At an airport's document-check desk, staff repeat the same words all day, and passengers arrive with lighters that they must give up. The airport needs a small white greeting robot that stands on its own winged bin. It notices a passenger, greets them aloud in two languages, waves, turns its head, and takes the lighters in plain sight. The buyer is a specialist maker that sells 5,000 a year through dealers. The robot must therefore arrive built, stand on the desk without fixings, and open for a dealer with one screwdriver.

It works 12 hours a day indoors, at 15 to 30 °C, within reach of curious hands. Staff set it by a few keys on its front. It runs on the buyer's 12 V, 2 A adapter with a 5.5 x 2.1 mm plug, and stays awake while it is carried to another desk. The maker moulds plastic housings and assembles them by hand, and has no plastic welding and no paint line. Factory cost should stay under 120 dollars.

| Need | Target or limit |
|---|---|
| Width and depth | 500 x 500 mm at most |
| Height | 470 mm at most |
| Mass, bin empty | 2.5 kg at most |
| Lighters, 80 mm long, 10 mm thick or more | 1 kg |
| Passenger noticed | from 0.6 to 1.3 m |
| Faces in its view at 1 m | 0.4 to 1.0 m above the desk |
| Each arm, on its own | 80° or more, within 1 s |
| Head | 40° or more each way |
| Time off the adapter | 30 min |
| Key press without tipping | 5 N |
| Forced by hand, no damage | 12 N at the head's side, 5 N at an arm's tip |
| Electrical safety | IEC 62368-1 |

---

**What hands will do to it**

The robot's own motions are light work. Passengers set the loads. A push of 12 N at the ear, 78 mm from the neck's axis, twists the neck with 0.94 N m. A push of 5 N at a flipper's tip, 55 mm out, gives 0.28 N m. The bin carries 10 N of lighters. If someone lifts the robot by its torso, the bin, its load and the base frame hang from the figure: about 2.4 kg, or 24 N.

**Sinking the figure into the bin**

The bin is an egg-shaped hull, 330 mm wide and 440 long, with wings to a span of 448 mm. The figure is 290 mm tall. On top of a closed hull, 212 mm up, it would reach 502 mm and break the height limit. I cut the hull open and lay a deck inside it, so that the soles stand at 130 mm and the crest at 420.

The figure stands 80 mm behind the bin's datum, with the mouth in front. Standing over the hull's middle it would need less base behind the hull, but would take 68 mm from a mouth about 170 mm long. A sloping bulkhead closes the space under the deck. The front half keeps roughly 6 litres, and 1 kg of lighters, about fifty, needs perhaps 2.5. No wire runs in the bin.

Four hollow pillars rise from the hull's floor to the deck. M3 screws go up through them into brass inserts in the figure's sole, so the deck is clamped and the weight passes straight down.

**Standing free with little weight**

On pads round its keel the empty robot would tip at about 5 N sideways on the head, or 11 N down on a wing tip, and could fall from the desk onto someone. Its own 19.6 N need 12 N x 340 mm / 19.6 N = 208 mm to each side. So four rubber pads stand under the corners of a base frame 460 mm square, 217 mm to each side of its middle. The frame is centred 40 mm behind the datum, about where the empty robot's weight acts. It costs mass and desk space.

The frame is a flat 4 mm aluminium plate of about 0.35 kg, bought in cut, with an arm to each pad. An arm sags about 2 mm under its quarter of the weight; in ABS it would sag some thirty times as far. Four screws hold the plate under the keel, and it leaves the drain and the ways to the other screws open.

With the frame the robot weighs 23 N, and tips at 23 N x 217 mm / 340 mm = 14.7 N on the head's side. Lighters heaped 150 mm ahead stay behind the front pads, which are 177 mm ahead. A press on the keys, 198 mm up, should lift the pads at about 25 N.

**Arms that give way**

One motor with links would move both flippers and save a servo, but each arm must wave alone. Each shoulder gets its own 9 g servo. A flipper of 15 g with its weight 30 mm out needs 0.015 x 9.81 x 0.03 = 0.004 N m, and the drive is rated at 0.05. It swings 90° at 120°/s, in 0.75 s.

The cost aim picks plastic gears, which a forced arm would strip. A clutch protects them: a ridge with 30° flanks on the horn sits in a groove in the dog, under a spring. The spring gives 2.2 N/mm x 3.5 mm = 7.7 N. I estimate that the clutch starts to lift near 0.07 N m and clicks over at 0.07 to 0.14, depending on friction, under the servo's 0.15. A lug on the hub meets a rib in each shell 5° beyond the travel.

Ball bearings would be wasted on these loads. The acetal hub turns in a seat split by the torso's seam. One flanged M2 screw holds the whole stack on the servo.

**A neck with a hole through it**

The head needs supply, data and sound. A servo on the neck's axis would sit where the cable must pass. An N20 gear motor therefore stands 24 mm off the axis and drives a hollow acetal spindle by 20 and 40 teeth of module 0.8. The harness runs through the 11 mm bore, and its small plugs pass one after the other.

The head is about 0.27 kg. As a shell of 75 mm radius it has 0.001 kg m², so reaching 90°/s in 0.15 s takes 0.011 N m. The drive is rated at 0.08.

With a fixed wheel, the 0.94 N m twist would put 0.47 N m on a gearbox good for about 0.25. So the wheel turns on the spindle by friction. A 40 N wave washer presses it against a flange: 0.25 x 40 N x (13.75 + 12.05) mm = 0.26 N m, half of which reaches the motor. A pin under the head meets the end of a slot at about 50°. That pin also holds the magnet for the home switch, so home stays true after a slip.

Two 6804 bearings carry the spindle. If someone leans on the head, a ring under it lands on the collar after 0.3 mm.

**Seeing and being heard**

The camera sits 398 mm above the desk. Its 66° diagonal field is about 43° high. Set level, it would see up to 0.79 m at 1 m, and miss tall passengers. Tilted up 15°, it covers 0.29 to 1.13 m. An infrared sensor that looks through two holes in the collar, with a range of 0.1 to 1.5 m, notices people. The speaker faces back, away from the microphone in the belly.

**Shells without welding or paint**

At 5,000 a year moulds pay, and moulding gives bosses, laps and slotted ribs in one shot. Thermoformed shells would need cheaper tools, but every pillar and boss would be a separate piece. Housings are self-coloured ABS, with 2 mm walls on the head, torso and feet, and 2.5 mm on the bin. The hull parts at its widest level, so both halves draw. Head and torso part in the plane of the arms and ears, with a half lap and four screws from behind.

The bin's nose and the visor are polycarbonate, since lighters and fingers hit them. Acetal and nylon serve where pieces slide. The motor's pinion is brass, because it drives through a small flat.

**Power and wires**

With everything stalled or at full sound, the 4.9 V rail draws 3.0 A, or 14.7 W. With charging and losses the adapter gives about 1.7 A of its 2. A 2 Ah cell holds 7.4 Wh. At the step-up converter's limit of 4.7 V x 1.2 A, with some 15% lost, it lasts about 67 min when new. One axis then moves at a time.

The power board lies low in the torso, and the main board behind the screen keeps both ribbons short. Plugs differ, except for the two servos. No wire enters an arm.

**Building it, and opening it again**

The wings go on first, while the lower hull is open. Bulkhead, deck, upper hull and nose follow, then the base frame and its pads from below. Neck, servos and flippers are built on one frame, which slides into the front torso from behind. The back closes over it, then the head goes on. For service the figure first leaves the deck by its four M3 screws, because the hull's rim stands too close behind it for the back to slide off. Four more screws free the back, and the cell comes out once its tape is pulled.

**Check against the brief**

- Width and depth: met, 460 x 478 mm of 500 x 500; the frame's place is to be checked once the weight's centre is measured.
- Height: met, 420 mm of 470.
- Mass: about 2.35 kg estimated, 0.35 kg of it in the base frame; to be weighed.
- Lighters: room for 1 kg by estimate; to be tested.
- Noticing: the sensor is rated for 0.1 to 1.5 m; to be tested in the collar.
- Greeting in two languages: the speaker is in place; the speech is still to be made, and its loudness tested at 1.3 m.
- View: met, 0.29 to 1.13 m, where 0.4 to 1.0 is asked.
- Arms: met, 90° in 0.75 s against 80° in 1 s.
- Head: met, 45° each way against 40°.
- Off the adapter: about 67 min by estimate; to be tested.
- Key press: about 25 N by estimate; to be tested.
- Forced by hand: the empty robot tips at 14.7 N on the head's side by estimate, above the 12; frame, clutches and stops together are still to be tested.
- One screwdriver: four screws take the figure off its bin and four more open its back, all with cross recesses; to be tested with a dealer.
- IEC 62368-1: to be tested. The outside adapter, resettable fuse and protected cell serve it.
- 12 hours a day at 15 to 30 °C: not shown. Wear of servos, motor and clutches, and heat in the closed torso, must be worked out from the buyer's count of greetings a day.
- Cost: not costed; pieces, moulds and hand work must be priced against the 120 dollars before release. Hobby servos, plain shoulder bearings and stock neck parts serve it.

Some weak spots stay open. Pushed at its crest, 420 mm up, the empty robot tips at about 12 N, and could then fall from the desk onto someone. A frame 500 mm wide would raise that to about 13 N; the buyer must be asked whether this is enough near a desk's edge. The neck clutch may slip anywhere from 0.12 to 0.41 N m as friction and washers vary, and the low end is just under the drive's 0.14 peak. The motor driver's 0.2 A limit must come down until the peak stays below the slip. A dry, rough shoulder clutch comes close to the servo's limit, so its spring must be made softer, which the flipper's light weight allows. There is no stop button; whether the power switch at the back will do is a question for the buyer. The arms' servos cannot report a stall, so the controller must end their pulses when a move's time is up; that they then let go is to be tested, and if they hold, their supply needs a switch of its own.

design.py (build123d, millimetres) builds the pieces and their assembly, and ends with product, the parts list, where each made piece names the folder of its shop programs. Its other words: bodies: what moves as one, the first standing still; joins: how the copies of a body hold; joints: a tree, each at 0 in the pose drawn; holds_by: the pair that keeps a setting, or hand, or load; couples: gears, screws, belts and cables; cables: drawn only; order: each copy with the way it comes from, and how far; show: about six seconds of the product at work; limbs: a latch, tab or flap that bends as part of its piece; carries: the load of its use; yearly: how many are made in a year; spec: the ratings, loads, sizes and flows of such a product; drives: what moves each axis; tools: tool points with their payload. Part 1 of 3:

FILE: design.py
"""Greeting robot for an airport check desk, standing on its winged bin for lighters."""

import functools
import math

from build123d import *


# Mouldings
WALL, BIN_WALL = 2, 2.5
DRAFT, RIB_DRAFT = 1, 0.6
RIB = 1.3  # at its tip
LIP, LIP_PLAY = 1.5, 0.05  # half lap of a seam
BOSS, PILOT, CLEAR = 5.5, 2.05, 2.9  # for 2.6 screws
SMALL_BOSS, SMALL_PILOT, SMALL_CLEAR = 4.2, 1.6, 2.3  # for 2.0 screws
BIG_BOSS, BIG_PILOT, BIG_CLEAR = 6.2, 2.3, 3.3  # for 2.9 screws
WELL, WELL_WALL, WELL_FLOOR = 6, 1.5, 2  # sunk seat of a screw's head
FORK_T, FORK_GRIP, FORK_PLAY, FORK_LEAD = 1.6, 5, 0.25, 1.5  # slotted ribs that carry tray, frame and head
LUG, LUG_RIM, PLATE_EDGE = (9.6, 6), 4, 0.5  # lugs that screw those plates to the front shells, and the plates' lead-in
GLUE = 0.08  # film under visor, rim and strip
SKIN = 1.8  # left under a blind hole
BOARD, BOARD_CORNER = 1.6, 3

# Bin, from the floor under the product
HULL_HALF = (165, 220, 112)
HULL_Y, HULL_Z, KEEL_Z = 12, 100, 12
RIM_Z, RIM_TILT = 156, 6.5
NOSE_Y, NOSE_LEAN, NOSE_LAP = -126, 35, 6
NOSE_TOP_AT, NOSE_TOP_TILT = (0, -94, 145.3), 12
DRAIN_Y, DRAIN = -122, (88, 8)  # narrower than a lighter is thick
RIM_EDGE = 0.6  # radius of the edges that a hand passes
HULL_SCREWS = [(s * x, y) for s in (-1, 1) for x, y in ((151, 78), (68, 204))]
BASE_Y, BASE_HALF, BASE_ARM, BASE_T = 40, 230, 26, 4  # flat frame under the keel, centred under the robot's weight
BASE_SPINE, BASE_ROOT_X, BASE_ROOTS_Y = 40, 4, (10, 90)  # its arms start at the ends of a spine between the pillars
BASE_SCREWS = [(s * x, y) for s in (-1, 1) for x, y in ((12, 50), (40, 120))]  # all behind the bulkhead
BASE_PADS = [(s * (BASE_HALF - BASE_ARM / 2), BASE_Y + t * (BASE_HALF - BASE_ARM / 2)) for s in (-1, 1) for t in (-1, 1)]
PAD = (16, 8)
PILLAR, PILLAR_WALL = 14, 2
DECK_Z, DECK_Y, DECK_LIP, DECK_EDGE = 132, 2, 9, 4
DECK_RIBS_X, DECK_RIBS_Y, DECK_RIB_H = (-110, 110), (30, 150), 8
BULKHEAD_LEAN, BULKHEAD_FOOT = 14, 3
BULKHEAD_RIBS = (-75, -25, 25, 75)
WING_HALF, WING_AT, WING_PITCH = (141, 86, 36), (83, -10, 79), 12
WING_SCREWS, WING_SCREW_TILT = [(-56, 85), (8, 70)], 8  # y, z; so tilted that a straight driver passes over the far rim
PORTHOLES, PORTHOLE, PORTHOLE_PEG = [(-26, 123), (-52, 121)], 20, 4

# Figure, from the middle of its soles
FIGURE_Y, FIGURE_Z = 80, 130
FOOT_HALF, FOOT_X, FOOT_Y = (48, 54, 37), 51, -10
DRUM_R, SADDLE_Z = 46, 11.5
SOLE_SCREWS = [(s * FOOT_X, y) for s in (-1, 1) for y in (-50, 30)]
SOLE_SEAT = 5
INSERTS = [(s * 55, y) for s in (-1, 1) for y in (-28, 2)]
INSERT = (4, 5)  # M3 heat-set insert
WINDOW_W, WINDOW_TOP = 26, 16.5
LAMP_Y, LAMP_Z = -31, 6
TONGUE_Y, TONGUE_TOP, TONGUE_LOW, TONGUE_W = -59, 29, 2.5, (17, 14)
TONGUE_PEGS = (7, 13)

TORSO_R, TORSO_Z, TORSO_UP, TORSO_DOWN = 76, 66, 122, 58
NECKLINE_Z, NECKLINE_DIP, NECKLINE_BACK = 149, 12, 3
SEAT_HOLE = 60
TORSO_SCREWS = [(s * x, z) for s in (-1, 1) for x, z in ((63.5, 104), (63.5, 50))]  # all above the hull's rim
JOINT_Y = -8  # where bosses and wells meet
FORK_X, FORK_JAW, TRAY_JAW, NOTCH = 20, 4, 7, 3  # the forks that hold frame and tray, and the notches in these
KEY_Z, ROCKER, ROUND_KEY, ROUND_KEY_X, KEY_GAP = 68.5, (43, 20), 12, 30.5, 0.7
KEY_STEMS, KEY_STEM, KEY_PLAY = (-ROUND_KEY_X, -16, 16, ROUND_KEY_X), 2.8, 0.25
KEY_WEB_Y, KEY_BAR_Z, KEY_SCREW_X = -62, 88, 15
KEY_BOARD, KEY_BOARD_Y, KEY_SWITCH_H, KEY_TRAVEL = (82, 37), -54, 5.1, 0.25
KEY_BOARD_SCREWS = [(s * x, z) for s in (-1, 1) for x, z in ((36.5, 13.5), (26, -13.5))]
MIC_Z, MIC_HOLE = 97, 2
MIC, BOOT, MIC_Y = (6, 2.7), (8.4, 4), -70.5
SPEAKER_Y, SPEAKER_Z, SPEAKER_PITCH, SPEAKER_R, SPEAKER_RING = 60, 86, 33, 20, 38.5  # 40 mm speaker frame
GRILLE_HOLE, GRILLE_STEP = 3.2, 4.8
PANEL, PANEL_Y, PANEL_Z, PANEL_X = (46, 22), 57, 51, 11.5
SWITCH_HOLE, JACK_HOLE = 15, 8.2

TRAY, TRAY_Z = (58, 66), 22
TRAY_SCREWS = [(s * 16, t * 14) for s in (-1, 1) for t in (-1, 1)]
TRAY_LUGS, TRAY_RIB = [(s * 13.5, -32, 31) for s in (-1, 1)], (48, 7)
CELL, CELL_Y = (34, 52, 10), 7  # 103450 pouch cell, drawn out to the back between the posts
POWER_BOARD, POWER_BOARD_Z = (96, 70), 40
POWER_BOARD_SCREWS = [(s * 24, t * 23.5) for s in (-1, 1) for t in (-1, 1)]
LAMP_WAY = (0, -23)
PLUGS = {"inlet": (-43, 25), "neck motor": (-43, 10), "right servo": (-43, -4), "home": (-43, -15), "neck supply": (-8, 0), "neck signals": (4, 0),
         "switch": (43, 28), "speaker": (43, 19), "left servo": (43, 8), "cell": (41, -7), "presence": (43, -22),
         "keys": (-11, -30), "microphone": (2, -30), "lamp": (11, -30)}  # on the power board
KEY_PLUG = (-10, -10)
# The harness has two JST GH plugs at each end, 6.3 and 8.8 by 4.2, which pass the neck's bore one after the other
NECK_WIRES = {"neck supply": "VSYS VSYS GND GND", "neck signals": "TO_HEAD TO_BODY SOUND SOUND_RETURN MIC MIC_RETURN"}

# Shoulder, along its axis from the torso's skin
SHOULDER_Z, SHOULDER_TILT, ARM_RANGE = 128, 20, [-20, 70]
FLIPPER = [(-16.5, 0), (-16.5, 7), (13, 7), (24, 34), (55.5, 11), (55.5, 0)]  # handles of its flank: along it, height
FLIPPER_ROOM = [(-14, 0), (-14, 6.5), (7, 1.5), (25, 35), (54, 8.5), (54, 0)]  # the same inside
FLIPPER_WALL = 1.5
FLIPPER_WIDE = 1.15  # width to twice the height
ARM_GAP, PLATE_RIM, PLATE_TONGUE = 1.2, 1.2, 1
FLIPPER_SCREW_X, FLIPPER_WELL = 24, (4.6, 2)  # holds the cover from the inner side
JOURNAL, JOURNAL_PLAY, HUB_FLANGE, SEAT_Z, SEAT_PLAY = 10, 0.4, 15, -3.1, 0.5
STOP_LUG, STOP_RIB, OVERRUN = (11.5, 5), 2, 5  # the hub's lug meets a rib in each shell 5 degrees beyond the range
ARM_SQUARE, SQUARE_CORNER, ARM_SQUARE_DEEP, ARM_FLOOR = 7, 1.2, 2, 1.8  # keys the flipper
SQUARE_END, DOG_SLEEVE, DOG_PLAY = -13.5, 4.5, 0.2  # the same square centres the dog
DOG_KEYS, DOG_SLOTS = (10.8, 2), 11.4  # span and width of the hub's two keys, on which the dog slides under torque; span of their slots
CLUTCH, FLANGE_T, HORN_Z, HORN_WEB, DOG_T = 15, 2, -14.9, 1.8, 2.8
STEM, STEM_PLAY = 4.3, 0.2  # the horn's stem at its tip, on which hub and flipper slip
HORN_SCREW, HORN_SCREW_FLANGE = (2, 25), (7, 0.5)
DETENT, DETENT_RAMP = (14, 4.5, 1), 30  # length, foot and height of the ridge, slope of its flanks
SPRING_OUTER, SPRING_WIRE, SPRING_COILS, SPRING_FREE = 13.5, 1, 2, 10
SERVO_L, SERVO_W, SERVO_UP, SERVO_DOWN, SERVO_AXIS = 22.8, 12.2, 6.8, 15.9, 6.1  # 9 g servo case
SERVO_EARS, SERVO_EAR_T, SERVO_HOLES, SERVO_TOP = 32.3, 2.5, (-19.2, 8.6), 13.8
SPLINE, SPLINE_ROOT, SPLINE_TEETH = 4.8, 4.2, 21

# Neck
FRAME, FRAME_Z, FRAME_BORE, FRAME_RIB_H = (67, 108), 126, 30, 10
FRAME_LUGS = [(s * 13, -50, 117) for s in (-1, 1)]
SERVO_BLOCK = (29, 113, 4.2)  # inner face, foot, thickness
POSTS, POST_TOP, POST_PILOT = [(s * 26, t * 16) for s in (-1, 1) for t in (-1, 1)], 148, 1.2
MODULE, PINION_TEETH, WHEEL_TEETH, BACKLASH = 0.8, 20, 40, 0.12
WHEEL_Z, WHEEL_W, PINION_W = 130.5, 5, 6
SPINDLE_FOOT, WHEEL_PLAY, SLIP_FLANGE = 20, 0.15, (29, 1.8)  # the slip clutch's journal, the wheel's play on it, and the flange that the wheel is pressed on
SHIM = (28, 0.5)  # DIN 988
WAVE, WAVE_T, WAVE_FITTED = (28, 20.3), 0.3, 0.9  # wave washer, 1.8 high when free, 40 N as fitted
CLIP_T, CLIP_BACK, CLIP_LUG, CLIP_GAP, CLIP_HOLE = 1.2, 2.6, 4, 3.6, 2  # DIN 471 circlip
GROOVE, GROOVE_EDGE = (19, 1.3), 2.5  # its groove to DIN 471, and the journal left beyond it
MOTOR, MOTOR_GEARS, MOTOR_CAN, MOTOR_BACK = (12, 10), 9, 15, 32  # N20 gear motor with its encoder
MOTOR_SHAFT, MOTOR_FLAT, MOTOR_BOSS, MOTOR_PITCH = (3, 10), 2.5, (4, 0.8), 9
MOTOR_SEAT, PINION_PLAY = 1.6, 0.05  # plate under its screws' heads
BEARING_BORE, BEARING_OUT, BEARING_W, BEARING_RING = 20, 32, 7, 23.4  # 6804
COLLAR_SEAT, SPINDLE_SEAT = BEARING_OUT - 0.08, BEARING_BORE + 0.07  # press fits, between shoulders that the dish's screws draw together
SPINDLE_BORE, SPINDLE_SCREW_R, LEAD_IN = 11, 7.7, 0.4
NECK_RANGE, STOP_R, STOP_PIN, STOP_Z, STOP_ANGLE = [-45, 45], 22, 6, 151.5, 50
MAGNET, MAGNET_Z = (3, 2), 152.5  # in the stop pin
HOME_SWITCH, HOME_Z = (4.1, 3, 1.5), 148
COLLAR_TOP, COLLAR_EDGE_R, COLLAR_SKIRT = 154, 46, 4
EYE_X, EYE_Z, EYE = 6.3, 143, 5
SENSOR, SENSOR_Y, SENSOR_SCREW_Y = (22, 7.2, 8), -50.5, -39.5
DISH_Z, DISH_R, DISH_EDGE = 155, 40.5, 4
DISH_FLANGE_Z, DISH_FLANGE_R, DISH_FLANGE_T = 163, 45, 1.8
DISH_LUGS = [(s * 24, -22, 168.5) for s in (-1, 1)]
SKID_R, SKID_GAP = 35.8, 0.3

# Head, from its centre
HEAD_Z, HEAD_R, CHIN_Z, CHIN_EDGE = 210, 75, -49.5, 10
CREST_Z, CREST_R, CREST_LAND, CREST_FOOT, CREST_SLOPE = 12, 67, 9, 32, 29
CREST_EDGE, CREST_BLEND = 5, 20
STRIP_W, STRIP_END_Z, STRIP_SUNK, STRIP_T = 14, 53.5, 1, 1.6
VISOR_HALF, VISOR_Z, VISOR_FULL, VISOR_RIM = (63, 34), 3, (2.7, 3.1), 3
VISOR_SUNK, VISOR_T, RIM_T, RIM_BEAD = 1, 1.4, 1.3, 0.6
EAR, EAR_X, EAR_EDGE = 37, 78, 2.5
EAR_FLANGE, EAR_FLANGE_X, EAR_WALL = 41, 68.4, 1.6
HEAD_SCREWS = [(s * x, z) for s in (-1, 1) for x, z in ((47, 46), (56.5, -35))]
NECK_FORKS_X = (-30, -18, 18, 30)
SCREEN, SCREEN_Z, SCREEN_CORNER = (81, 43), 9, 16
DISPLAY, DISPLAY_Z, TAPE = (96.9, 57.1, 2.2), 6, 0.5  # 4 inch panel
GASKET_WINDOW, GASKET_CORNER = (85, 44), 1.5
CARRIER_Y, CARRIER_R, CARRIER_SPAN = -37, 62, (-40.5, 50)
CARRIER_SCREWS = [(s * 14, z) for s in (-1, 1) for z in (-37.5, 45.5)]
MAIN_BOARD, MAIN_BOARD_Y = (74, 76), -26
MAIN_BOARD_SCREWS = [(s * 32, t * 33.5) for s in (-1, 1) for t in (-1, 1)]
MAIN_PLUGS = {"neck supply": (-7, -31), "neck signals": (6, -31), "display": (-32, 0), "camera": (0, 33)}
RIBBON_WAY = 28  # gap in the fence at the display's short edge
CAMERA_Z, CAMERA_EYE = 58.5, 4.5
CAMERA_Y, CAMERA_LENS, CAMERA_BARREL = -44.3, 6, 6  # front, diameter and length of its lens
CAMERA_TILT = 15  # it looks up at the passenger's face, and its field of 66 degrees clears the eye's lower lip

UP, DOWN, FRONT, BACK = (0, 0, 1), (0, 0, -1), (0, -1, 0), (0, 1, 0)
ABOVE = (Align.CENTER, Align.CENTER, Align.MIN)
BELOW = (Align.CENTER, Align.CENTER, Align.MAX)


def tan(angle):
    return math.tan(math.radians(angle))


def polar(r, angle):
    return r * math.cos(math.radians(angle)), r * math.sin(math.radians(angle))


def level(z):
    return Plane.XY.offset(z)


def facing(side, y=0):
    """An upright plane at y that looks to the front (side -1) or the back (side 1); its second axis is z."""
    return Plane((0, y, 0), x_dir=(-side, 0, 0), z_dir=(0, side, 0))


def sloping(at, angle):
    """A plane through a point that rises toward the back by an angle."""
    return Plane(at, x_dir=(1, 0, 0), z_dir=(0, -tan(angle), 1))


def beyond(plane):
    """All that lies on the side to which a plane looks."""
    return Solid.make_box(1200, 1200, 600, Plane(plane.from_local_coords((-600, -600, 0)), x_dir=plane.x_dir, z_dir=plane.z_dir))


def peg(root, tip, d, draft=RIB_DRAFT):
    """A round post or core pin, d across at its tip."""
    way = Vector(tip) - Vector(root)
    plane = Plane(root, z_dir=way)
    return Solid.make_cone(d / 2 + way.length * tan(draft), d / 2, way.length, plane) if draft else Solid.make_cylinder(d / 2, way.length, plane)


def pilot(mouth, floor, d=PILOT):
    """A cored hole for a thread-forming screw, d across at its mouth."""
    return peg(floor, mouth, d, -0.5)


def fin(root, tip, wide, high, across=(1, 0, 0), draft=RIB_DRAFT):
    """A rib or pad, wide along 'across' and high at its tip."""
    way = Vector(tip) - Vector(root)
    grow = 2 * way.length * tan(draft)
    ends = [Wire.make_rect(wide + g, high + g, Plane(p, x_dir=across, z_dir=way)) for p, g in ((root, grow), (tip, 0))]
    return Solid.make_loft(ends, ruled=True)


def square(root, tip, across):
    """A drafted square with round corners on the z axis, from one height to the other, across wide at its tip."""
    grow = abs(tip - root) * tan(RIB_DRAFT)
    ends = []
    for z, g in ((root, grow), (tip, 0)):
        with BuildSketch(level(z)) as end:
            RectangleRounded(across + 2 * g, across + 2 * g, SQUARE_CORNER + g)
        ends.append(end.sketch.wire())
    return Solid.make_loft(ends, ruled=True)


def fork(x, side, edge, z, thick, jaw=FORK_JAW):
    """A slotted rib with a flared mouth that takes the edge of a plate lying at z."""
    tip, middle, slot = edge - FORK_GRIP, z + thick / 2, thick + FORK_PLAY
    rib = fin((x, side * (edge + 30), middle), (x, side * tip, middle), FORK_T, thick + 2 * jaw)
    mouth = fin((x, side * (tip - 1), middle), (x, side * (tip + FORK_LEAD + 0.5), middle), 6, slot - 1, draft=45)
    return rib - [fin((x, side * (tip - 1), middle), (x, side * edge, middle), 6, slot), mouth]


def forked_plate(size, corner, z):
    """A plate with a lead-in round its top and four flared notches that centre it in the forks."""
    root, half = size[1] / 2 - NOTCH - FORK_PLAY / 2, (FORK_T + 2 * FORK_PLAY) / 2
    flank = [(half, root), (half, root + NOTCH / 2), (half + NOTCH / 2, root + NOTCH + 1)]
    with BuildPart() as plate:
        with BuildSketch(level(z)):
            RectangleRounded(*size, corner)
            with Locations((-FORK_X, 0), (FORK_X, 0)), PolarLocations(0, 2):
                Polygon(*flank, *[(-x, y) for x, y in flank[::-1]], align=None, mode=Mode.SUBTRACT)
        extrude(amount=WALL)
        chamfer(plate.edges().group_by(Axis.Z)[-1], PLATE_EDGE)
    return plate.part


def lug(x, y, z, base):
    """A lug with two cheeks that stands on a plate's face at base; its screw runs forward through it at z, into a boss that ends at y."""
    tip, lean = z + math.copysign(LUG_RIM, z - base), 2 * tan(RIB_DRAFT)
    block = fin((x, y + LUG[1] / 2, base), (x, y + LUG[1] / 2, tip), LUG[0], LUG[1] - LUG_RIM * lean)
    pocket = fin((x, y + WALL + LUG[1] / 2, tip), (x, y + WALL + LUG[1] / 2, base), LUG[0] - 2 * RIB, LUG[1] - abs(z - base) * lean)
    return block - [pocket, peg((x, y - 1, z), (x, y + WALL + 1, z), CLEAR, 0)]


def lug_boss(x, y, z, skin, wall_y, tie_y, tie):
    """Inside a front shell: the boss for a lug, on a rib that is tie deep and ends at tie_y."""
    add(peg((x, -80, z), (x, y, z), BOSS) & skin)
    add(fin((x, -80, z - tie / 2), (x, tie_y, z - tie / 2), RIB, tie) & skin)
    add(pilot((x, y, z), (x, max(wall_y + SKIN, y - 19), z)), mode=Mode.SUBTRACT)


def oval(half, at=(0, 0, 0), inset=0):
    """An ellipsoid with these half axes."""
    ball = Solid.make_sphere(1).rotate(Axis.Z, 90)
    return ball.transform_geometry(Matrix([[(h - inset) * (i == j) for j in range(3)] + [at[i]] for i, h in enumerate(half)]))


def half_lap(body, side):
    """The front (side -1) or rear half of a hollow body; the front has the tongue and the rear its rebate."""
    with BuildPart() as half:
        add(body(0, side))
        add(body(WALL, side), mode=Mode.SUBTRACT)
        if side < 0:
            add(beyond(facing(1, LIP)), mode=Mode.SUBTRACT)
            add(beyond(facing(1)) - body(WALL / 2 + LIP_PLAY, side), mode=Mode.SUBTRACT)
        else:
            add(beyond(facing(-1)), mode=Mode.SUBTRACT)
            add(beyond(facing(-1, LIP + 0.2)) & body(WALL / 2 - LIP_PLAY, side), mode=Mode.SUBTRACT)
    return half.part


def shell_screws(places, side, skin, depth):
    """Inside a half shell: tied bosses in the front, wells in the rear. depth(x, z) is the outer face's distance from the seam."""
    for x, z in places:
        out = math.copysign(1, x)
        across = BOSS if side < 0 else WELL + 2 * WELL_WALL
        add(peg((x, side * 60, z), (x, JOINT_Y, z), across) & skin)
        add(fin((x + out * 10, side * 60, z), (x + out * 10, JOINT_Y - 1 if side < 0 else LIP + 1, z), 17, RIB) & skin)
        if side < 0:
            add(pilot((x, JOINT_Y, z), (x, 2 * SKIN + 1 - depth(x + out * PILOT / 2, z), z)), mode=Mode.SUBTRACT)
        else:
            add(peg((x, 70, z), (x, JOINT_Y + WELL_FLOOR, z), WELL), mode=Mode.SUBTRACT)
            add(peg((x, 0, z), (x, JOINT_Y - 1, z), CLEAR, 0), mode=Mode.SUBTRACT)


# ---------------------------------------------------------------- bin

SEAM = level(HULL_Z)
RIM = sloping((0, 0, RIM_Z), RIM_TILT)
NOSE = Plane((0, NOSE_Y, HULL_Z), x_dir=(1, 0, 0), z_dir=(0, -1, tan(NOSE_LEAN)))
NOSE_TOP = sloping(NOSE_TOP_AT, -NOSE_TOP_TILT)
FLOOR_Z = KEEL_Z + BIN_WALL
DECK_UNDER = DECK_Z - BIN_WALL
PILLARS = [(x, y + FIGURE_Y) for x, y in INSERTS]
PILLAR_TOP = FIGURE_Z - BIN_WALL
BULKHEAD = Plane((0, DECK_Y + BIN_WALL + 0.1, DECK_UNDER - 0.7), x_dir=(-1, 0, 0), z_dir=(0, 1, tan(BULKHEAD_LEAN)))
BULKHEAD_FOOT_Y = BULKHEAD.origin.Y + (BULKHEAD.origin.Z - FLOOR_Z) * tan(BULKHEAD_LEAN)


@functools.cache
def hull(inset=0):
    return oval(HULL_HALF, (0, HULL_Y, HULL_Z), inset) & beyond(level(KEEL_Z + inset))


def hull_x(y, z, inset=0):
    a, b, c = (h - inset for h in HULL_HALF)
    return a * math.sqrt(1 - ((y - HULL_Y) / b) ** 2 - ((z - HULL_Z) / c) ** 2)


def wing_seat(side, y, z):
    """Where a wing screw's head bears inside the hull; z points out along the screw."""
    x = math.floor(hull_x(y + math.copysign(3, y - HULL_Y), z - 3, BIN_WALL))
    return Plane((side * x, y, z), x_dir=BACK, z_dir=(side, 0, -tan(WING_SCREW_TILT)))


def wing_hole(seat):
    """The hole through a pad lies level, as its slide draws, and is wide enough for the tilted screw."""
    middle, reach = seat.offset(WELL_FLOOR / 2).origin, Vector(WELL_FLOOR, 0, 0)
    return peg(middle - reach, middle + reach, CLEAR + 0.3, 0)


def porthole(side, y, z):
    at = Vector(side * hull_x(y, z), y, z)
    return Plane(at, z_dir=Vector(*(v / h**2 for v, h in zip(at - Vector(0, HULL_Y, HULL_Z), HULL_HALF))))


def make_lower_hull():
    skin = hull(BIN_WALL / 3)
    with BuildPart() as part:
        add(hull())
        add([hull(BIN_WALL), beyond(SEAM.offset(LIP)), beyond(NOSE.offset(NOSE_LAP))], mode=Mode.SUBTRACT)
        add(beyond(SEAM) + beyond(NOSE) - hull(BIN_WALL / 2 + LIP_PLAY), mode=Mode.SUBTRACT)
        with BuildSketch():
            with Locations((0, DRAIN_Y)):
                SlotOverall(*DRAIN)
        extrude(amount=30, mode=Mode.SUBTRACT)
        for x, y in PILLARS:  # hollow pillars carry deck and figure
            add(peg((x, y, FLOOR_Z - 1), (x, y, PILLAR_TOP), PILLAR, DRAFT))
            add(peg((x, y, 0), (x, y, PILLAR_TOP - BIN_WALL), PILLAR - 2 * PILLAR_WALL, DRAFT), mode=Mode.SUBTRACT)
            add(peg((x, y, PILLAR_TOP - 5), (x, y, PILLAR_TOP), BIG_CLEAR, 0), mode=Mode.SUBTRACT)
        for x, y in HULL_SCREWS:
            add(peg((x, y, 40), (x, y, HULL_Z), WELL + 0.5 + 2 * WELL_WALL) & hull(BIN_WALL * 0.7))
            add(peg((x, y, 20), (x, y, HULL_Z - BIN_WALL), WELL + 0.5), mode=Mode.SUBTRACT)
            add(peg((x, y, HULL_Z - 5), (x, y, HULL_Z + 0.1), BIG_CLEAR, 0), mode=Mode.SUBTRACT)
        for x, y in BASE_SCREWS:  # bosses that hold the base frame
            add(peg((x, y, FLOOR_Z - 1), (x, y, KEEL_Z + 14), BIG_BOSS))
            add(pilot((x, y, KEEL_Z), (x, y, KEEL_Z + 11), BIG_PILOT), mode=Mode.SUBTRACT)
        for side in (-1, 1):  # pads for the wings' screws, with sockets for their bosses
            for y, z in WING_SCREWS:
                seat = wing_seat(side, y, z)
                add(fin(seat.origin - (0, 0, 35), seat.origin + (0, 0, 4.5), 30, 8.5) & beyond(seat) & skin)
                add(peg(seat.offset(15).origin, seat.offset(WELL_FLOOR).origin, BOSS + 0.3, WING_SCREW_TILT + 2), mode=Mode.SUBTRACT)
                add(wing_hole(seat), mode=Mode.SUBTRACT)
        before = BULKHEAD_FOOT_Y - BULKHEAD_FOOT * tan(BULKHEAD_LEAN) - RIB / 2 - 0.05
        behind = BULKHEAD_FOOT_Y + BIN_WALL + RIB / 2 + 0.15
        for y in (before, behind):  # groove for the bulkhead's foot
            add(fin((0, y, FLOOR_Z - 1), (0, y, FLOOR_Z + BULKHEAD_FOOT), 44, RIB))
    return part.part


def make_base_frame():
    """A flat plate under the keel with an arm to each pad; it leaves the drain and the ways to the screws above it open."""
    with BuildPart() as part:
        with BuildSketch(level(KEEL_Z - BASE_T)):
            with Locations((0, sum(BASE_ROOTS_Y) / 2)):
                Rectangle(BASE_SPINE, BASE_ROOTS_Y[1] - BASE_ROOTS_Y[0])
            for x, y in BASE_PADS:
                root_x, root_y = math.copysign(BASE_ROOT_X, x), BASE_ROOTS_Y[1 if y > BASE_Y else 0]
                along, ahead = x - root_x, y - root_y
                with Locations(((x + root_x) / 2, (y + root_y) / 2)):
                    SlotCenterToCenter(math.hypot(along, ahead), BASE_ARM, rotation=math.degrees(math.atan2(ahead, along)))
            with Locations(*BASE_SCREWS):
                Circle(BIG_CLEAR / 2, mode=Mode.SUBTRACT)
        extrude(amount=BASE_T)
    return part.part


def make_upper_hull(drilled=True):
    with BuildPart() as part:
        add(hull())
        add([hull(BIN_WALL), beyond(SEAM.reverse()), beyond(RIM), beyond(NOSE.offset(NOSE_LAP))], mode=Mode.SUBTRACT)
        add(beyond(NOSE) - hull(BIN_WALL / 2 + LIP_PLAY), mode=Mode.SUBTRACT)
        add(hull(BIN_WALL / 2 - LIP_PLAY) - beyond(SEAM.offset(LIP + 0.2)), mode=Mode.SUBTRACT)
        fillet(part.faces().filter_by(RIM)[0].edges().sort_by(SortBy.LENGTH)[-1], RIM_EDGE)
        for x, y in HULL_SCREWS:  # tied bosses
            out = Vector(x / HULL_HALF[0] ** 2, (y - HULL_Y) / HULL_HALF[1] ** 2, 0).normalized()
            tie = Vector(x, y, HULL_Z) + out * 5
            add(peg((x, y, HULL_Z + 45), (x, y, HULL_Z), BIG_BOSS) & hull(BIN_WALL / 3))
            add(fin(tie + (0, 0, 40), tie + (0, 0, LIP + 1), 10, BIG_BOSS - 0.6, out) & hull(BIN_WALL / 4))
            add(pilot((x, y, HULL_Z), (x, y, HULL_Z + 19), BIG_PILOT), mode=Mode.SUBTRACT)
        if drilled:
            with Locations(*[porthole(side, y, z) for side in (-1, 1) for y, z in PORTHOLES]):
                Cylinder(PORTHOLE_PEG / 2, 10, mode=Mode.SUBTRACT)
    return part.part


def make_clear_nose():
    with BuildPart() as part:
        add(hull())
        add([hull(BIN_WALL), beyond(NOSE.offset(LIP_PLAY).reverse()), beyond(NOSE_TOP)], mode=Mode.SUBTRACT)
        add(hull(BIN_WALL / 2 - LIP_PLAY / 2) - beyond(NOSE.offset(NOSE_LAP + 0.2)), mode=Mode.SUBTRACT)
        fillet(part.faces().filter_by(NOSE_TOP)[0].edges().sort_by(SortBy.LENGTH)[-2], RIM_EDGE)
    return part.part


def make_porthole():
    with BuildPart() as part:
        with BuildSketch(Plane.XZ):
            with BuildLine():
                Polyline((0, 1.7), (0, 0.2), (0.8, 0.2), (0.8, -BIN_WALL), (PORTHOLE_PEG / 2 - 0.05, -BIN_WALL), (PORTHOLE_PEG / 2 - 0.05, 0), (PORTHOLE / 2, 0), (PORTHOLE / 2, 1))
                TangentArc((0, 1.7), (PORTHOLE / 2, 1), tangent=(1, 0))
            make_face()
        revolve(axis=Axis.Z)
    return part.part


def footprint(grow):
    """The outline of both feet and the drum between them."""
    with BuildSketch() as outline:
        with Locations((-FOOT_X, FOOT_Y), (FOOT_X, FOOT_Y)):
            Ellipse(FOOT_HALF[0] + grow, FOOT_HALF[1] + grow)
        Circle(DRUM_R + grow)
    return outline.sketch


def make_deck():
    shrink = math.sqrt(1 - ((DECK_Z - HULL_Z) / (HULL_HALF[2] - BIN_WALL)) ** 2)
    half = [(h - BIN_WALL) * shrink - 0.2 for h in HULL_HALF[:2]]
    with BuildPart() as part:
        with BuildSketch(Plane.YZ):  # plate with its rolled front lip
            with BuildLine():
                low, lean = DECK_Z - DECK_LIP, DECK_LIP * tan(DRAFT)
                FilletPolyline((DECK_Y - lean, low), (DECK_Y, DECK_Z), (250, DECK_Z), radius=DECK_EDGE)
                Polyline((250, DECK_Z), (250, DECK_UNDER), (DECK_Y + BIN_WALL, DECK_UNDER), (DECK_Y + BIN_WALL - lean, low), (DECK_Y - lean, low))
            make_face()
        extrude(amount=170, both=True)
        with BuildSketch(level(DECK_Z - DECK_LIP - 1)):
            with Locations((0, HULL_Y)):
                Ellipse(*(h + 0.2 for h in half))
        with BuildSketch(level(DECK_Z + 1)):
            with Locations((0, HULL_Y)):
                Ellipse(*half)
        loft(ruled=True, mode=Mode.INTERSECT)
        extrude(Pos(0, FIGURE_Y, PILLAR_TOP) * footprint(1 + BIN_WALL), DECK_UNDER - PILLAR_TOP)
        extrude(Pos(0, FIGURE_Y, FIGURE_Z) * footprint(1), DECK_Z - FIGURE_Z, mode=Mode.SUBTRACT)
        for x in DECK_RIBS_X:
            add(fin((x, sum(DECK_RIBS_Y) / 2, DECK_UNDER), (x, sum(DECK_RIBS_Y) / 2, DECK_UNDER - DECK_RIB_H), RIB, DECK_RIBS_Y[1] - DECK_RIBS_Y[0]))
        add(fin((0, DECK_RIBS_Y[1], DECK_UNDER), (0, DECK_RIBS_Y[1], DECK_UNDER - DECK_RIB_H), 2 * DECK_RIBS_X[1] + 4, RIB))
        catch = BULKHEAD.origin.Y + BIN_WALL + 3 * tan(BULKHEAD_LEAN) + RIB / 2
        add(fin((0, catch, DECK_UNDER), (0, catch, DECK_UNDER - 3), 44, RIB))  # holds the bulkhead against the lip
        for x, y in PILLARS:  # sockets for the pillars
            add(peg((x, y, PILLAR_TOP), (x, y, PILLAR_TOP - 3), PILLAR + 3.2))
            add(peg((x, y, PILLAR_TOP - 3), (x, y, PILLAR_TOP), PILLAR + 0.2, 2), mode=Mode.SUBTRACT)
            add(peg((x, y, PILLAR_TOP - 1), (x, y, DECK_Z), BIG_CLEAR, 0), mode=Mode.SUBTRACT)
    return part.part


def make_bulkhead():
    high = (BULKHEAD.origin.Z - FLOOR_Z) / math.cos(math.radians(BULKHEAD_LEAN))
    steps = [-high * f for f in (0, 0.2, 0.4, 0.6, 0.75, 0.88, 1)]
    spots = [BULKHEAD.from_local_coords((0, v, 0)) for v in steps]
    edge = [(hull_x(p.Y + BIN_WALL, p.Z, BIN_WALL + 0.4), v) for p, v in zip(spots, steps)]
    with BuildPart() as part:
        with BuildSketch():
            with BuildLine():
                Spline(*edge)
                Spline(*[(-x, v) for x, v in edge])
                for x, v in (edge[0], edge[-1]):
                    Line((-x, v), (x, v))
            make_face()
        extrude(amount=BIN_WALL)
        for x in BULKHEAD_RIBS:
            add(fin((x, -high * 0.44, BIN_WALL), (x, -high * 0.44, BIN_WALL + 4), RIB, high * 0.74))
    return part.part


def wing_body(inset=0):
    return Pos(*WING_AT) * Rot(WING_PITCH, 0, 0) * oval((WING_HALF[2], WING_HALF[1], WING_HALF[0]), inset=inset).rotate(Axis.Y, 90)


def wing_root(gap):
    """The hull's side, carried straight up from the seam so that the upper hull drops past the wing."""
    with BuildPart() as root:
        add(oval(HULL_HALF, (0, HULL_Y, HULL_Z), -gap) - beyond(SEAM))
        extrude(root.faces().filter_by(Plane.XY)[0], 40)
    return root.part


def make_left_wing():
    with BuildPart() as part:
        add(wing_body())
        add([wing_body(BIN_WALL), wing_root(LIP_PLAY)], mode=Mode.SUBTRACT)
        for y, z in WING_SCREWS:
            end = wing_seat(1, y, z).offset(WELL_FLOOR)
            add(peg(end.offset(60).origin, end.origin, BOSS) & wing_body(BIN_WALL / 2))
            add(fin((226, y, WING_AT[2]), (end.origin.X + 12, y, WING_AT[2]), RIB - 0.3, 100, BACK) & wing_body(BIN_WALL / 3))  # ties the boss to both skins
            add(pilot(end.origin, end.offset(20).origin), mode=Mode.SUBTRACT)
    return part.part


def make_right_wing():
    with BuildPart() as part:
        mirror(make_left_wing(), Plane.YZ)
    return part.part


# ---------------------------------------------------------------- torso


def egg_radius(z, inset=0):
    return (TORSO_R - inset) * math.sqrt(1 - ((z - TORSO_Z) / ((TORSO_UP if z > TORSO_Z else TORSO_DOWN) - inset)) ** 2)


def egg_depth(x, z, inset=0):
    return math.sqrt(egg_radius(z, inset) ** 2 - x**2)


@functools.cache
def egg(inset=0, side=-1):
    rows = [polar(1, a) for a in (-90, -72, -54, -36, -18, 0, 11, 22, 33, 45, 60, 75, 90)]
    with BuildPart() as body:
        with BuildSketch(Plane((0, 0, TORSO_Z), x_dir=(0, -side, 0), z_dir=(-side, 0, 0))):
            with BuildLine():
                flank = Spline(*[((TORSO_R - inset) * r, ((TORSO_UP if h > 0 else TORSO_DOWN) - inset) * h) for r, h in rows], tangents=[(1, 0), (-1, 0)])
                Line(flank @ 0, flank @ 1)
            make_face()
        revolve(axis=Axis.Z)
    return body.part


def shoulder(side, z=0):
    """A shoulder's frame: z points out along the axis, x down the hanging flipper."""
    c, s = polar(1, SHOULDER_TILT)
    return Plane((side * egg_radius(SHOULDER_Z), 0, SHOULDER_Z), x_dir=(side * s, 0, -c), z_dir=(side * c, 0, s)).offset(z)


def neckline(side, drop=0):
    return sloping((0, 0, NECKLINE_Z - drop), NECKLINE_DIP if side < 0 else -NECKLINE_BACK)


def tongue_outline(grow=0):
    with BuildSketch() as outline:
        (top, low), high, foot = (w / 2 + grow for w in TONGUE_W), TONGUE_TOP + grow, TONGUE_LOW - grow
        Polygon((-low, foot), (low, foot), (top, high), (-top, high), align=None)
        fillet(outline.vertices(), 2 + grow)
    return outline.sketch


def panel_recess(grow=0):
    with BuildPart() as recess:
        for y, flare in ((PANEL_Y - grow, 0), (PANEL_Y + 25, 2)):
            with BuildSketch(facing(1, y)):
                with Locations((0, PANEL_Z)):
                    SlotOverall(PANEL[0] + 2 * grow + flare, PANEL[1] + 2 * grow + flare)
        loft(ruled=True)
    return recess.part


def arm_stop(hand, side):
    """The rib in the front (side -1) or rear shell that the flank of a hub's lug meets."""
    place, turn = shoulder(hand), (ARM_RANGE[1] + OVERRUN if side < 0 else ARM_RANGE[0] - OVERRUN)
    c, s = polar(1, turn)
    along, ahead = place.x_dir * c + Vector(FRONT) * s, (place.x_dir * s + Vector(BACK) * c) * side
    flank = Plane(place.origin + ahead * STOP_LUG[1] / 2, z_dir=ahead)
    x = (flank.origin + along * (STOP_LUG[0] - STOP_RIB) - place.origin).dot(place.x_dir)
    tip = place.from_local_coords((x, 0, SEAT_FLANGE_Z / 2))
    rib = fin(tip + (0, side * 35, 0), tip, STOP_RIB, -SEAT_FLANGE_Z, place.x_dir) & beyond(flank)
    return rib - peg(shoulder(hand, -10).origin, shoulder(hand, 5).origin, HUB_FLANGE + 2 * SEAT_PLAY, 0)


def torso_half(side):
    skin = egg(WALL / 3, side)
    with BuildPart() as half:
        add(half_lap(egg, side))
        add([beyond(neckline(side)), peg((0, 0, 0), (0, 0, TRAY_Z), SEAT_HOLE, 0)], mode=Mode.SUBTRACT)
        for hand in (-1, 1):  # half of each shoulder's plain bearing
            pad = shoulder(hand, SEAT_Z + 4).origin
            if side < 0:
                add(fin(pad + (0, 5, 0), pad, HUB_FLANGE + 0.6, 12, shoulder(hand).x_dir, 0), mode=Mode.SUBTRACT)
            add(fin(pad + (0, side * 24, 0), pad, HUB_FLANGE, 8, shoulder(hand).x_dir) & egg(WALL / 4, side))
            add(arm_stop(hand, side) & skin)
            add(peg(shoulder(hand, -10).origin, shoulder(hand, 5).origin, JOURNAL + JOURNAL_PLAY, 0), mode=Mode.SUBTRACT)
        for x in (-FORK_X, FORK_X):
            add(fork(x, side, FRAME[1] / 2 - NOTCH, FRAME_Z, WALL) & skin)
            add(fork(x, side, TRAY[1] / 2 - NOTCH, TRAY_Z, WALL, TRAY_JAW) & skin)
        shell_screws(TORSO_SCREWS, side, skin, egg_depth)
    return half.part


def make_torso_front():
    skin = egg(WALL / 3)
    with BuildPart() as part:
        add(torso_half(-1))
        for places, tie in ((TRAY_LUGS, 18), (FRAME_LUGS, 8)):
            for x, y, z in places:
                lug_boss(x, y, z, skin, -egg_depth(abs(x) + PILOT / 2, z), y - 2, tie)
        posts = [(x, KEY_WEB_Y - WALL, KEY_BAR_Z) for x in (-KEY_SCREW_X, KEY_SCREW_X)]
        for x, y, z in posts + [(x, KEY_BOARD_Y, KEY_Z + z) for x, z in KEY_BOARD_SCREWS]:
            add(peg((x, -TORSO_R, z), (x, y, z), BOSS) & skin)
            add(pilot((x, y, z), (x, SKIN - egg_depth(abs(x) + PILOT / 2, z), z)), mode=Mode.SUBTRACT)
        add(peg((0, -TORSO_R, MIC_Z), (0, MIC_Y + BOOT[1], MIC_Z), BOOT[0] + 2 * RIB) & skin)  # microphone's socket
        add(peg((0, MIC_Y + BOOT[1], MIC_Z), (0, MIC_Y, MIC_Z), BOOT[0] - 0.1), mode=Mode.SUBTRACT)
        with BuildSketch(facing(-1, -TORSO_R - 1)):
            with Locations((0, KEY_Z)):
                SlotOverall(ROCKER[0] + 2 * KEY_GAP, ROCKER[1] + 2 * KEY_GAP)
                with GridLocations(2 * ROUND_KEY_X, 0, 2, 1):
                    Circle(ROUND_KEY / 2 + KEY_GAP)
            with Locations((0, MIC_Z)):
                Circle(MIC_HOLE / 2)
        extrude(amount=-16, mode=Mode.SUBTRACT)
        extrude(facing(-1, -DRUM_R + 1.5) * tongue_outline(0.6), 20, mode=Mode.SUBTRACT)
    return part.part


def make_torso_rear():
    skin = egg(WALL / 3, 1)
    with BuildPart() as part:
        add(torso_half(1))
        add(panel_recess(WALL) & skin)
        add(panel_recess(), mode=Mode.SUBTRACT)
        for x, d in ((PANEL_X, SWITCH_HOLE), (-PANEL_X, JACK_HOLE)):
            add(peg((x, PANEL_Y + 1, PANEL_Z), (x, PANEL_Y - 3, PANEL_Z), d, 0), mode=Mode.SUBTRACT)
        mouth, far = (0, SPEAKER_Y + 2, SPEAKER_Z), (0, TORSO_R + 1, SPEAKER_Z)
        add((peg(far, mouth, SPEAKER_RING) & skin) - peg(far, mouth, SPEAKER_RING - 2 * RIB, -RIB_DRAFT))
        for x, z in SPEAKER_SCREWS:
            add(peg((x, TORSO_R, z), (x, SPEAKER_Y + 0.8, z), BOSS) & skin)
            add(pilot((x, SPEAKER_Y + 0.8, z), (x, egg_depth(abs(x) + PILOT / 2, z) - SKIN, z)), mode=Mode.SUBTRACT)
        with BuildSketch(facing(1, TORSO_R + 1)):
            with Locations((0, SPEAKER_Z)):
                Circle(GRILLE_HOLE / 2)
                for ring in (1, 2, 3):
                    with PolarLocations(ring * GRILLE_STEP, 6 * ring):
                        Circle(GRILLE_HOLE / 2)
        extrude(amount=-12, mode=Mode.SUBTRACT)
    return part.part


SPEAKER_SCREWS = [(s * SPEAKER_PITCH / 2, SPEAKER_Z + t * SPEAKER_PITCH / 2) for s in (-1, 1) for t in (-1, 1)]


def key_caps(inset=0, back=KEY_WEB_Y):
    """The rocker and the two round keys, standing 0.3 proud of the belly."""
    with BuildPart() as caps:
        with BuildSketch(facing(-1, back)):
            with Locations((0, KEY_Z)):
                SlotOverall(ROCKER[0] + 0.3 - 2 * inset, ROCKER[1] + 0.3 - 2 * inset)
                with GridLocations(2 * ROUND_KEY_X, 0, 2, 1):
                    Circle(ROUND_KEY / 2 + 0.15 - inset)
        extrude(amount=18, taper=RIB_DRAFT)
        add(egg(inset - 0.3), mode=Mode.INTERSECT)
    return caps.part


def make_key_pad():
    with BuildPart() as part:
        add(key_caps())
        with BuildSketch(facing(-1, KEY_WEB_Y)):  # bar
            with Locations((0, KEY_BAR_Z)):
                SlotOverall(2 * ROUND_KEY_X + 1, 6)
                with GridLocations(2 * KEY_SCREW_X, 0, 2, 1):
                    Circle(CLEAR / 2, mode=Mode.SUBTRACT)
        extrude(amount=WALL)
        with BuildSketch(facing(-1, KEY_WEB_Y)):  # spring arms
            with Locations(*[(x, KEY_BAR_Z - 2) for x in (2.5 - ROUND_KEY_X, 0, ROUND_KEY_X - 2.5)]):
                Rectangle(3, KEY_BAR_Z - KEY_Z - 4, align=(Align.CENTER, Align.MAX))
        extrude(amount=1.2)
        add(key_caps(RIB, KEY_WEB_Y + 0.5), mode=Mode.SUBTRACT)
        for x in KEY_STEMS:
            add(peg((x, -TORSO_R, KEY_Z), (x, KEY_BOARD_Y - KEY_SWITCH_H - KEY_PLAY, KEY_Z), KEY_STEM) & egg(0.2))
    return part.part


def make_microphone_boot():
    with BuildPart() as part:
        Cylinder(BOOT[0] / 2, BOOT[1], align=ABOVE)
        with Locations((0, 0, BOOT[1])):
            CounterBoreHole(MIC_HOLE / 2 + 0.2, MIC[0] / 2 - 0.15, MIC[1] + 0.2)
    return part.part


def make_tray():
    with BuildPart() as part:
        add(forked_plate(TRAY, 4, TRAY_Z))
        add(peg((*LAMP_WAY, TRAY_Z), (*LAMP_WAY, TRAY_Z + WALL), 7, 0), mode=Mode.SUBTRACT)
        top = TRAY_Z + WALL
        for side in (-1, 1):  # the cell's bay, open to the back
            x, y = side * (CELL[0] / 2 + 0.5 + RIB / 2), CELL_Y - CELL[1] / 2 - 0.5 - RIB / 2
            add([fin((x, CELL_Y, top), (x, CELL_Y, top + 4), RIB, 22), fin((side * 6.5, y, top), (side * 6.5, y, top + 6), 5, RIB)])
            x = side * TRAY_SCREWS[-1][0]
            add(fin((x, 0, TRAY_Z), (x, 0, TRAY_Z - TRAY_RIB[1]), FORK_T, TRAY_RIB[0]))  # leads the bin's weight from the feet's screws to the forks
        add([lug(*place, top) for place in TRAY_LUGS])
        for x, y in POWER_BOARD_SCREWS:
            add(peg((x, y, top), (x, y, POWER_BOARD_Z), BOSS))
            add(pilot((x, y, POWER_BOARD_Z), (x, y, top)), mode=Mode.SUBTRACT)
        for x, y in TRAY_SCREWS:
            add(peg((x, y, TRAY_Z), (x, y, SADDLE_Z), BOSS))
            add(pilot((x, y, SADDLE_Z), (x, y, TRAY_Z)), mode=Mode.SUBTRACT)
    return part.part


# ---------------------------------------------------------------- feet


def drum(inset=0, low=0, high=26):
    """The drafted drum between the feet."""
    return peg((0, 0, low), (0, 0, high), 2 * (DRUM_R - inset - high * tan(DRAFT)), DRAFT).rotate(Axis.Z, 60)


def window_notch():
    return fin((0, -DRUM_R, -1), (0, -DRUM_R, WINDOW_TOP), WINDOW_W, 10, draft=DRAFT)


def saddle(inset=0):
    """The torso's belly and, behind its seam, the way along which the back slides off."""
    with BuildPart() as room:
        add(egg(-0.1 - inset, 1) - beyond(facing(1)))
        extrude(room.faces().filter_by(Plane.XZ)[0], 2 * DRUM_R)
        add(beyond(level(SADDLE_Z - inset)), mode=Mode.INTERSECT)
    return room.part


@functools.cache
def feet_body(inset=0):
    with BuildPart() as body:
        add(drum(inset))
        for x in (-FOOT_X, FOOT_X):
            add(oval(FOOT_HALF, (x, FOOT_Y, 0), inset) & beyond(level(0)))
        add(saddle(inset), mode=Mode.SUBTRACT)
    return body.part


def make_feet():
    with BuildPart() as part:
        add(feet_body())
        add(feet_body(WALL), mode=Mode.SUBTRACT)
        add(window_notch(), mode=Mode.SUBTRACT)
        for x, y in SOLE_SCREWS:
            add(peg((x, y, FOOT_HALF[2]), (x, y, SOLE_SEAT), BOSS) & feet_body(WALL / 2))
            add(pilot((x, y, SOLE_SEAT), (x, y, 20)), mode=Mode.SUBTRACT)
        with BuildSketch(level(SADDLE_Z)):
            with Locations(*TRAY_SCREWS):
                Circle(CLEAR / 2)
            with Locations((0, LAMP_WAY[1] + 2)):
                Circle(3.5)
        extrude(amount=-WALL, mode=Mode.SUBTRACT)
    return part.part


def make_lamp_window():
    with BuildPart() as part:
        add(drum())
        add(drum(WALL), mode=Mode.SUBTRACT)
        add(fin((0, -DRUM_R, 0), (0, -DRUM_R, WINDOW_TOP - 0.05), WINDOW_W - 0.1, 10, draft=DRAFT), mode=Mode.INTERSECT)
        for z in TONGUE_PEGS:
            add(peg((0, -DRUM_R - 1, z), (0, 3 - DRUM_R, z), 2.5, 0), mode=Mode.SUBTRACT)
    return part.part


def make_tongue():
    with BuildPart() as part:
        extrude(facing(-1, 2 - DRUM_R) * tongue_outline(0.15), 2 - DRUM_R - TONGUE_Y, taper=RIB_DRAFT)
        fillet(part.faces().sort_by(Axis.Y)[0].edges(), 1.2)
        extrude(facing(-1, 2 - DRUM_R) * tongue_outline(-1.35), 0.5 - DRUM_R - TONGUE_Y, taper=RIB_DRAFT, mode=Mode.SUBTRACT)
        add(drum(high=40), mode=Mode.SUBTRACT)
        for z in TONGUE_PEGS:
            add(peg((0, TONGUE_Y + 1, z), (0, WALL - DRUM_R, z), 2.4))
    return part.part


def make_sole():
    with BuildPart() as part:
        extrude(footprint(-WALL - 0.2), WALL)
        for x, y in SOLE_SCREWS:
            add(peg((x, y, WALL), (x, y, SOLE_SEAT), WELL + 2 * WELL_WALL))
            add([peg((x, y, 0), (x, y, SOLE_SEAT - WELL_FLOOR), WELL), peg((x, y, 0), (x, y, SOLE_SEAT), CLEAR, 0)], mode=Mode.SUBTRACT)
        for x, y in INSERTS:
            add(peg((x, y, WALL), (x, y, INSERT[1] + 3.5), 2 * INSERT[0]))
            add(peg((x, y, 0), (x, y, INSERT[1] + 1.5), INSERT[0], 0), mode=Mode.SUBTRACT)
        add(fin((0, LAMP_Y - 2, WALL), (0, LAMP_Y - 2, LAMP_Z + 2), 11, 2))  # the lamp's cradle
        add([peg((0, LAMP_Y, LAMP_Z), (0, LAMP_Y - 4, LAMP_Z), 5.04, 0), fin((0, LAMP_Y - 2, LAMP_Z + 3), (0, LAMP_Y - 2, LAMP_Z), 5.04, 4)], mode=Mode.SUBTRACT)
    return part.part


# ---------------------------------------------------------------- shoulders

# Horn, dog, spring, hub and flipper plate are stacked on the horn's stem, and one flanged screw holds them on the servo against the spring.
SEAT_FLANGE_Z = SEAT_Z - SEAT_PLAY - FLANGE_T
DOG_BACK = HORN_Z + DOG_T

SERVO_Z = HORN_Z - HORN_WEB - SERVO_TOP
SPRING_FITTED = round(SEAT_FLANGE_Z - DOG_BACK, 2)
ARM_SCREW_Z = ARM_GAP + ARM_SQUARE_DEEP + ARM_FLOOR
COVER_SCREW_Z = ARM_GAP + FLIPPER_WELL[1]
COVER_BOSS_Z = COVER_SCREW_Z + FLIPPER_WALL


@functools.cache
def flipper_body(inset=0):
    handles = [Vector(p) + (Vector(q) - Vector(p)) * (inset / FLIPPER_WALL) for p, q in zip(FLIPPER, FLIPPER_ROOM)]
    with BuildPart() as body:
        with BuildSketch(Plane((0, 0, 0), x_dir=(1, 0, 0), z_dir=(0, 1, 0))):
            with BuildLine():
                Bezier(*handles)
                Line(handles[0], handles[-1])
            make_face()
        revolve(axis=Axis.X)
    return body.part.transform_geometry(Matrix([[1, 0, 0, 0], [0, FLIPPER_WIDE, 0, 0], [0, 0, 1, ARM_GAP - 1]]))


def make_flipper_cover():
    with BuildPart() as part:
        add(flipper_body() & beyond(level(ARM_GAP + PLATE_RIM)))
        add(flipper_body(FLIPPER_WALL) & beyond(level(ARM_GAP)), mode=Mode.SUBTRACT)
        end = Vector(FLIPPER_SCREW_X, 0, COVER_BOSS_Z)  # boss
        add(peg(end + (0, 0, 15), end, SMALL_BOSS) & flipper_body(FLIPPER_WALL / 2))
        add(pilot(end, end + (0, 0, 8), SMALL_PILOT), mode=Mode.SUBTRACT)
    return part.part


def make_flipper_plate():
    rim = ARM_GAP + PLATE_RIM
    with BuildPart() as part:
        add((flipper_body() & beyond(level(ARM_GAP))) - beyond(level(rim)))
        add((flipper_body(FLIPPER_WALL + 0.08) & beyond(level(rim))) - beyond(level(rim + PLATE_TONGUE)))
        with Locations((0, 0, rim)):  # square socket for the hub
            Cone(JOURNAL / 2 + 1, JOURNAL / 2, ARM_SCREW_Z - rim, align=ABOVE)
        add(square(ARM_GAP, ARM_GAP + ARM_SQUARE_DEEP, ARM_SQUARE + 0.1), mode=Mode.SUBTRACT)
        add(stem(STEM_PLAY), mode=Mode.SUBTRACT)
        x = FLIPPER_SCREW_X  # well of the cover's screw
        add(peg((x, 0, rim), (x, 0, COVER_BOSS_Z), FLIPPER_WELL[0] + 2 * RIB))
        add([peg((x, 0, ARM_GAP), (x, 0, COVER_SCREW_Z), FLIPPER_WELL[0]), peg((x, 0, ARM_GAP), (x, 0, COVER_BOSS_Z), SMALL_CLEAR, 0)], mode=Mode.SUBTRACT)
    return part.part


def stem(play=0):
    return peg((0, 0, HORN_Z), (0, 0, ARM_SCREW_Z), STEM + play)


def make_arm_hub():
    with BuildPart() as part:
        with BuildSketch(level(SEAT_FLANGE_Z)):  # flange with the stop lug
            Circle(HUB_FLANGE / 2)
            Rectangle(*STOP_LUG, align=(Align.MIN, Align.CENTER))
        extrude(amount=FLANGE_T)
        chamfer(part.edges().group_by(Axis.Z)[-1], PLATE_EDGE)
        add(peg((0, 0, SEAT_FLANGE_Z), (0, 0, ARM_GAP), JOURNAL, 0))
        add([square(ARM_GAP, ARM_GAP + ARM_SQUARE_DEEP, ARM_SQUARE), square(SEAT_FLANGE_Z, SQUARE_END, ARM_SQUARE)])
        add(fin((0, 0, SEAT_FLANGE_Z), (0, 0, SQUARE_END), *DOG_KEYS))
        chamfer(part.faces().sort_by(Axis.Z)[0].edges() + part.faces().sort_by(Axis.Z)[-1].edges(), 0.3)
        add(stem(STEM_PLAY), mode=Mode.SUBTRACT)
    return part.part


def detent(play=0):
    """The ridge across the clutch's face."""
    foot, high = DETENT[1] / 2 + play, DETENT[2] + play
    top = foot - high / tan(DETENT_RAMP)
    with BuildPart() as ridge:
        with BuildSketch(Plane.XZ):
            Polygon((-foot, HORN_Z), (foot, HORN_Z), (top, HORN_Z + high), (-top, HORN_Z + high), align=None)
        extrude(amount=CLUTCH if play else DETENT[0] / 2, both=True)
    return ridge.part


def spline(play=0):
    """The section of the micro servo's 21-tooth output."""
    with BuildSketch() as teeth:
        Polygon(*[polar((SPLINE, SPLINE_ROOT)[k % 2] / 2 + play, 180 * k / SPLINE_TEETH) for k in range(2 * SPLINE_TEETH)], align=None)
    return teeth.sketch


def make_clutch_horn():
    with BuildPart() as part:
        with Locations((0, 0, HORN_Z)):
            Cylinder(CLUTCH / 2, HORN_WEB, align=BELOW)
            Cylinder(SPLINE / 2 + 1.3, HORN_WEB + 2.7, align=BELOW)
        add([detent(), stem()])
        chamfer(part.edges().group_by(Axis.Z)[-1], 0.3)
        add(peg((0, 0, HORN_Z - HORN_WEB), (0, 0, ARM_SCREW_Z), SMALL_CLEAR - 0.1, 0.5), mode=Mode.SUBTRACT)
        extrude(level(HORN_Z - HORN_WEB) * spline(0.04), -3, mode=Mode.SUBTRACT)  # fits the servo's spline
    return part.part


def make_clutch_dog():
    with BuildPart() as part:
        with Locations((0, 0, HORN_Z)):
            Cylinder(CLUTCH / 2, DOG_T, align=ABOVE)
            Cylinder(SPRING_OUTER / 2 - SPRING_WIRE - 0.15, DOG_T + DOG_SLEEVE, align=ABOVE)
        chamfer(part.edges().group_by(Axis.Z)[-1], 0.3)
        add(detent(0.04), mode=Mode.SUBTRACT)
        add(square(DOG_BACK + DOG_SLEEVE, HORN_Z, ARM_SQUARE + DOG_PLAY), mode=Mode.SUBTRACT)
        add(fin((0, 0, DOG_BACK + DOG_SLEEVE), (0, 0, HORN_Z), DOG_SLOTS, DOG_KEYS[1] + DOG_PLAY), mode=Mode.SUBTRACT)
    return part.part


def make_clutch_spring():
    with BuildPart() as part:
        Cylinder(SPRING_OUTER / 2, SPRING_FITTED, align=ABOVE)
        Cylinder(SPRING_OUTER / 2 - SPRING_WIRE, SPRING_FITTED, align=ABOVE, mode=Mode.SUBTRACT)
    return part.part


def servo(side):
    """A servo's frame, with the long end of its case to the front."""
    return Plane(shoulder(side, SERVO_Z).origin, x_dir=(0, 1, 0), z_dir=shoulder(side).z_dir)


# ---------------------------------------------------------------- neck

PINION_Y = MODULE * (PINION_TEETH + WHEEL_TEETH) / 2
PINION_Z = FRAME_Z + MOTOR_SHAFT[1] - PINION_W
MOTOR_SCREWS = [(s * MOTOR_PITCH / 2, PINION_Y) for s in (-1, 1)]
BEARING_Z = (COLLAR_TOP - 2 * BEARING_W - WALL, COLLAR_TOP - BEARING_W)
SPINDLE_SCREWS = [polar(SPINDLE_SCREW_R, a) for a in (90, 210, 330)]
SERVO_PILOT_DEPTH = 6.5

# Slip clutch: a wave washer between two shims stands on a circlip and presses the wheel up against the spindle's flange. It runs dry.
# It lets go at about 0.25 N m, between the drive's peak and what the motor's gears bear; the home switch then sets the count anew
SLIP_Z = WHEEL_Z + WHEEL_W
WAVE_Z = WHEEL_Z - SHIM[1] - WAVE_FITTED
SHIMS_Z = (WHEEL_Z - SHIM[1], WAVE_Z - SHIM[1])
CLIP_Z = SHIMS_Z[-1] - CLIP_T
SPINDLE_Z = CLIP_Z - GROOVE_EDGE
SPINDLE_CORE = SPINDLE_FOOT - 2 * WALL
WHEEL_BORE, WHEEL_RECESS = SPINDLE_FOOT + WHEEL_PLAY, MODULE * (WHEEL_TEETH - 2.5) - 2 * WALL


def gear(teeth, turn=0):
    """Involute teeth at 20 degrees, the first on the x axis turned by an angle."""
    pitch = MODULE * teeth / 2
    base, root, tip = pitch * math.cos(math.radians(20)), pitch - 1.25 * MODULE, pitch + MODULE
    involute = lambda r: math.degrees(math.tan(a := math.acos(min(base / r, 1))) - a)
    half = lambda r: 90 / teeth - math.degrees(BACKLASH / 2 / pitch) + involute(pitch) - involute(r)
    with BuildSketch() as wheel:
        with BuildLine():
            for k in range(teeth):
                a = turn + 360 * k / teeth
                for s in (-1, 1):
                    ThreePointArc(*[polar(r, a + s * half(r)) for r in (root, pitch, tip)])
                Line(polar(tip, a - half(tip)), polar(tip, a + half(tip)))
                Line(polar(root, a + half(root)), polar(root, a + 360 / teeth - half(root)))
        make_face()
    return wheel.sketch
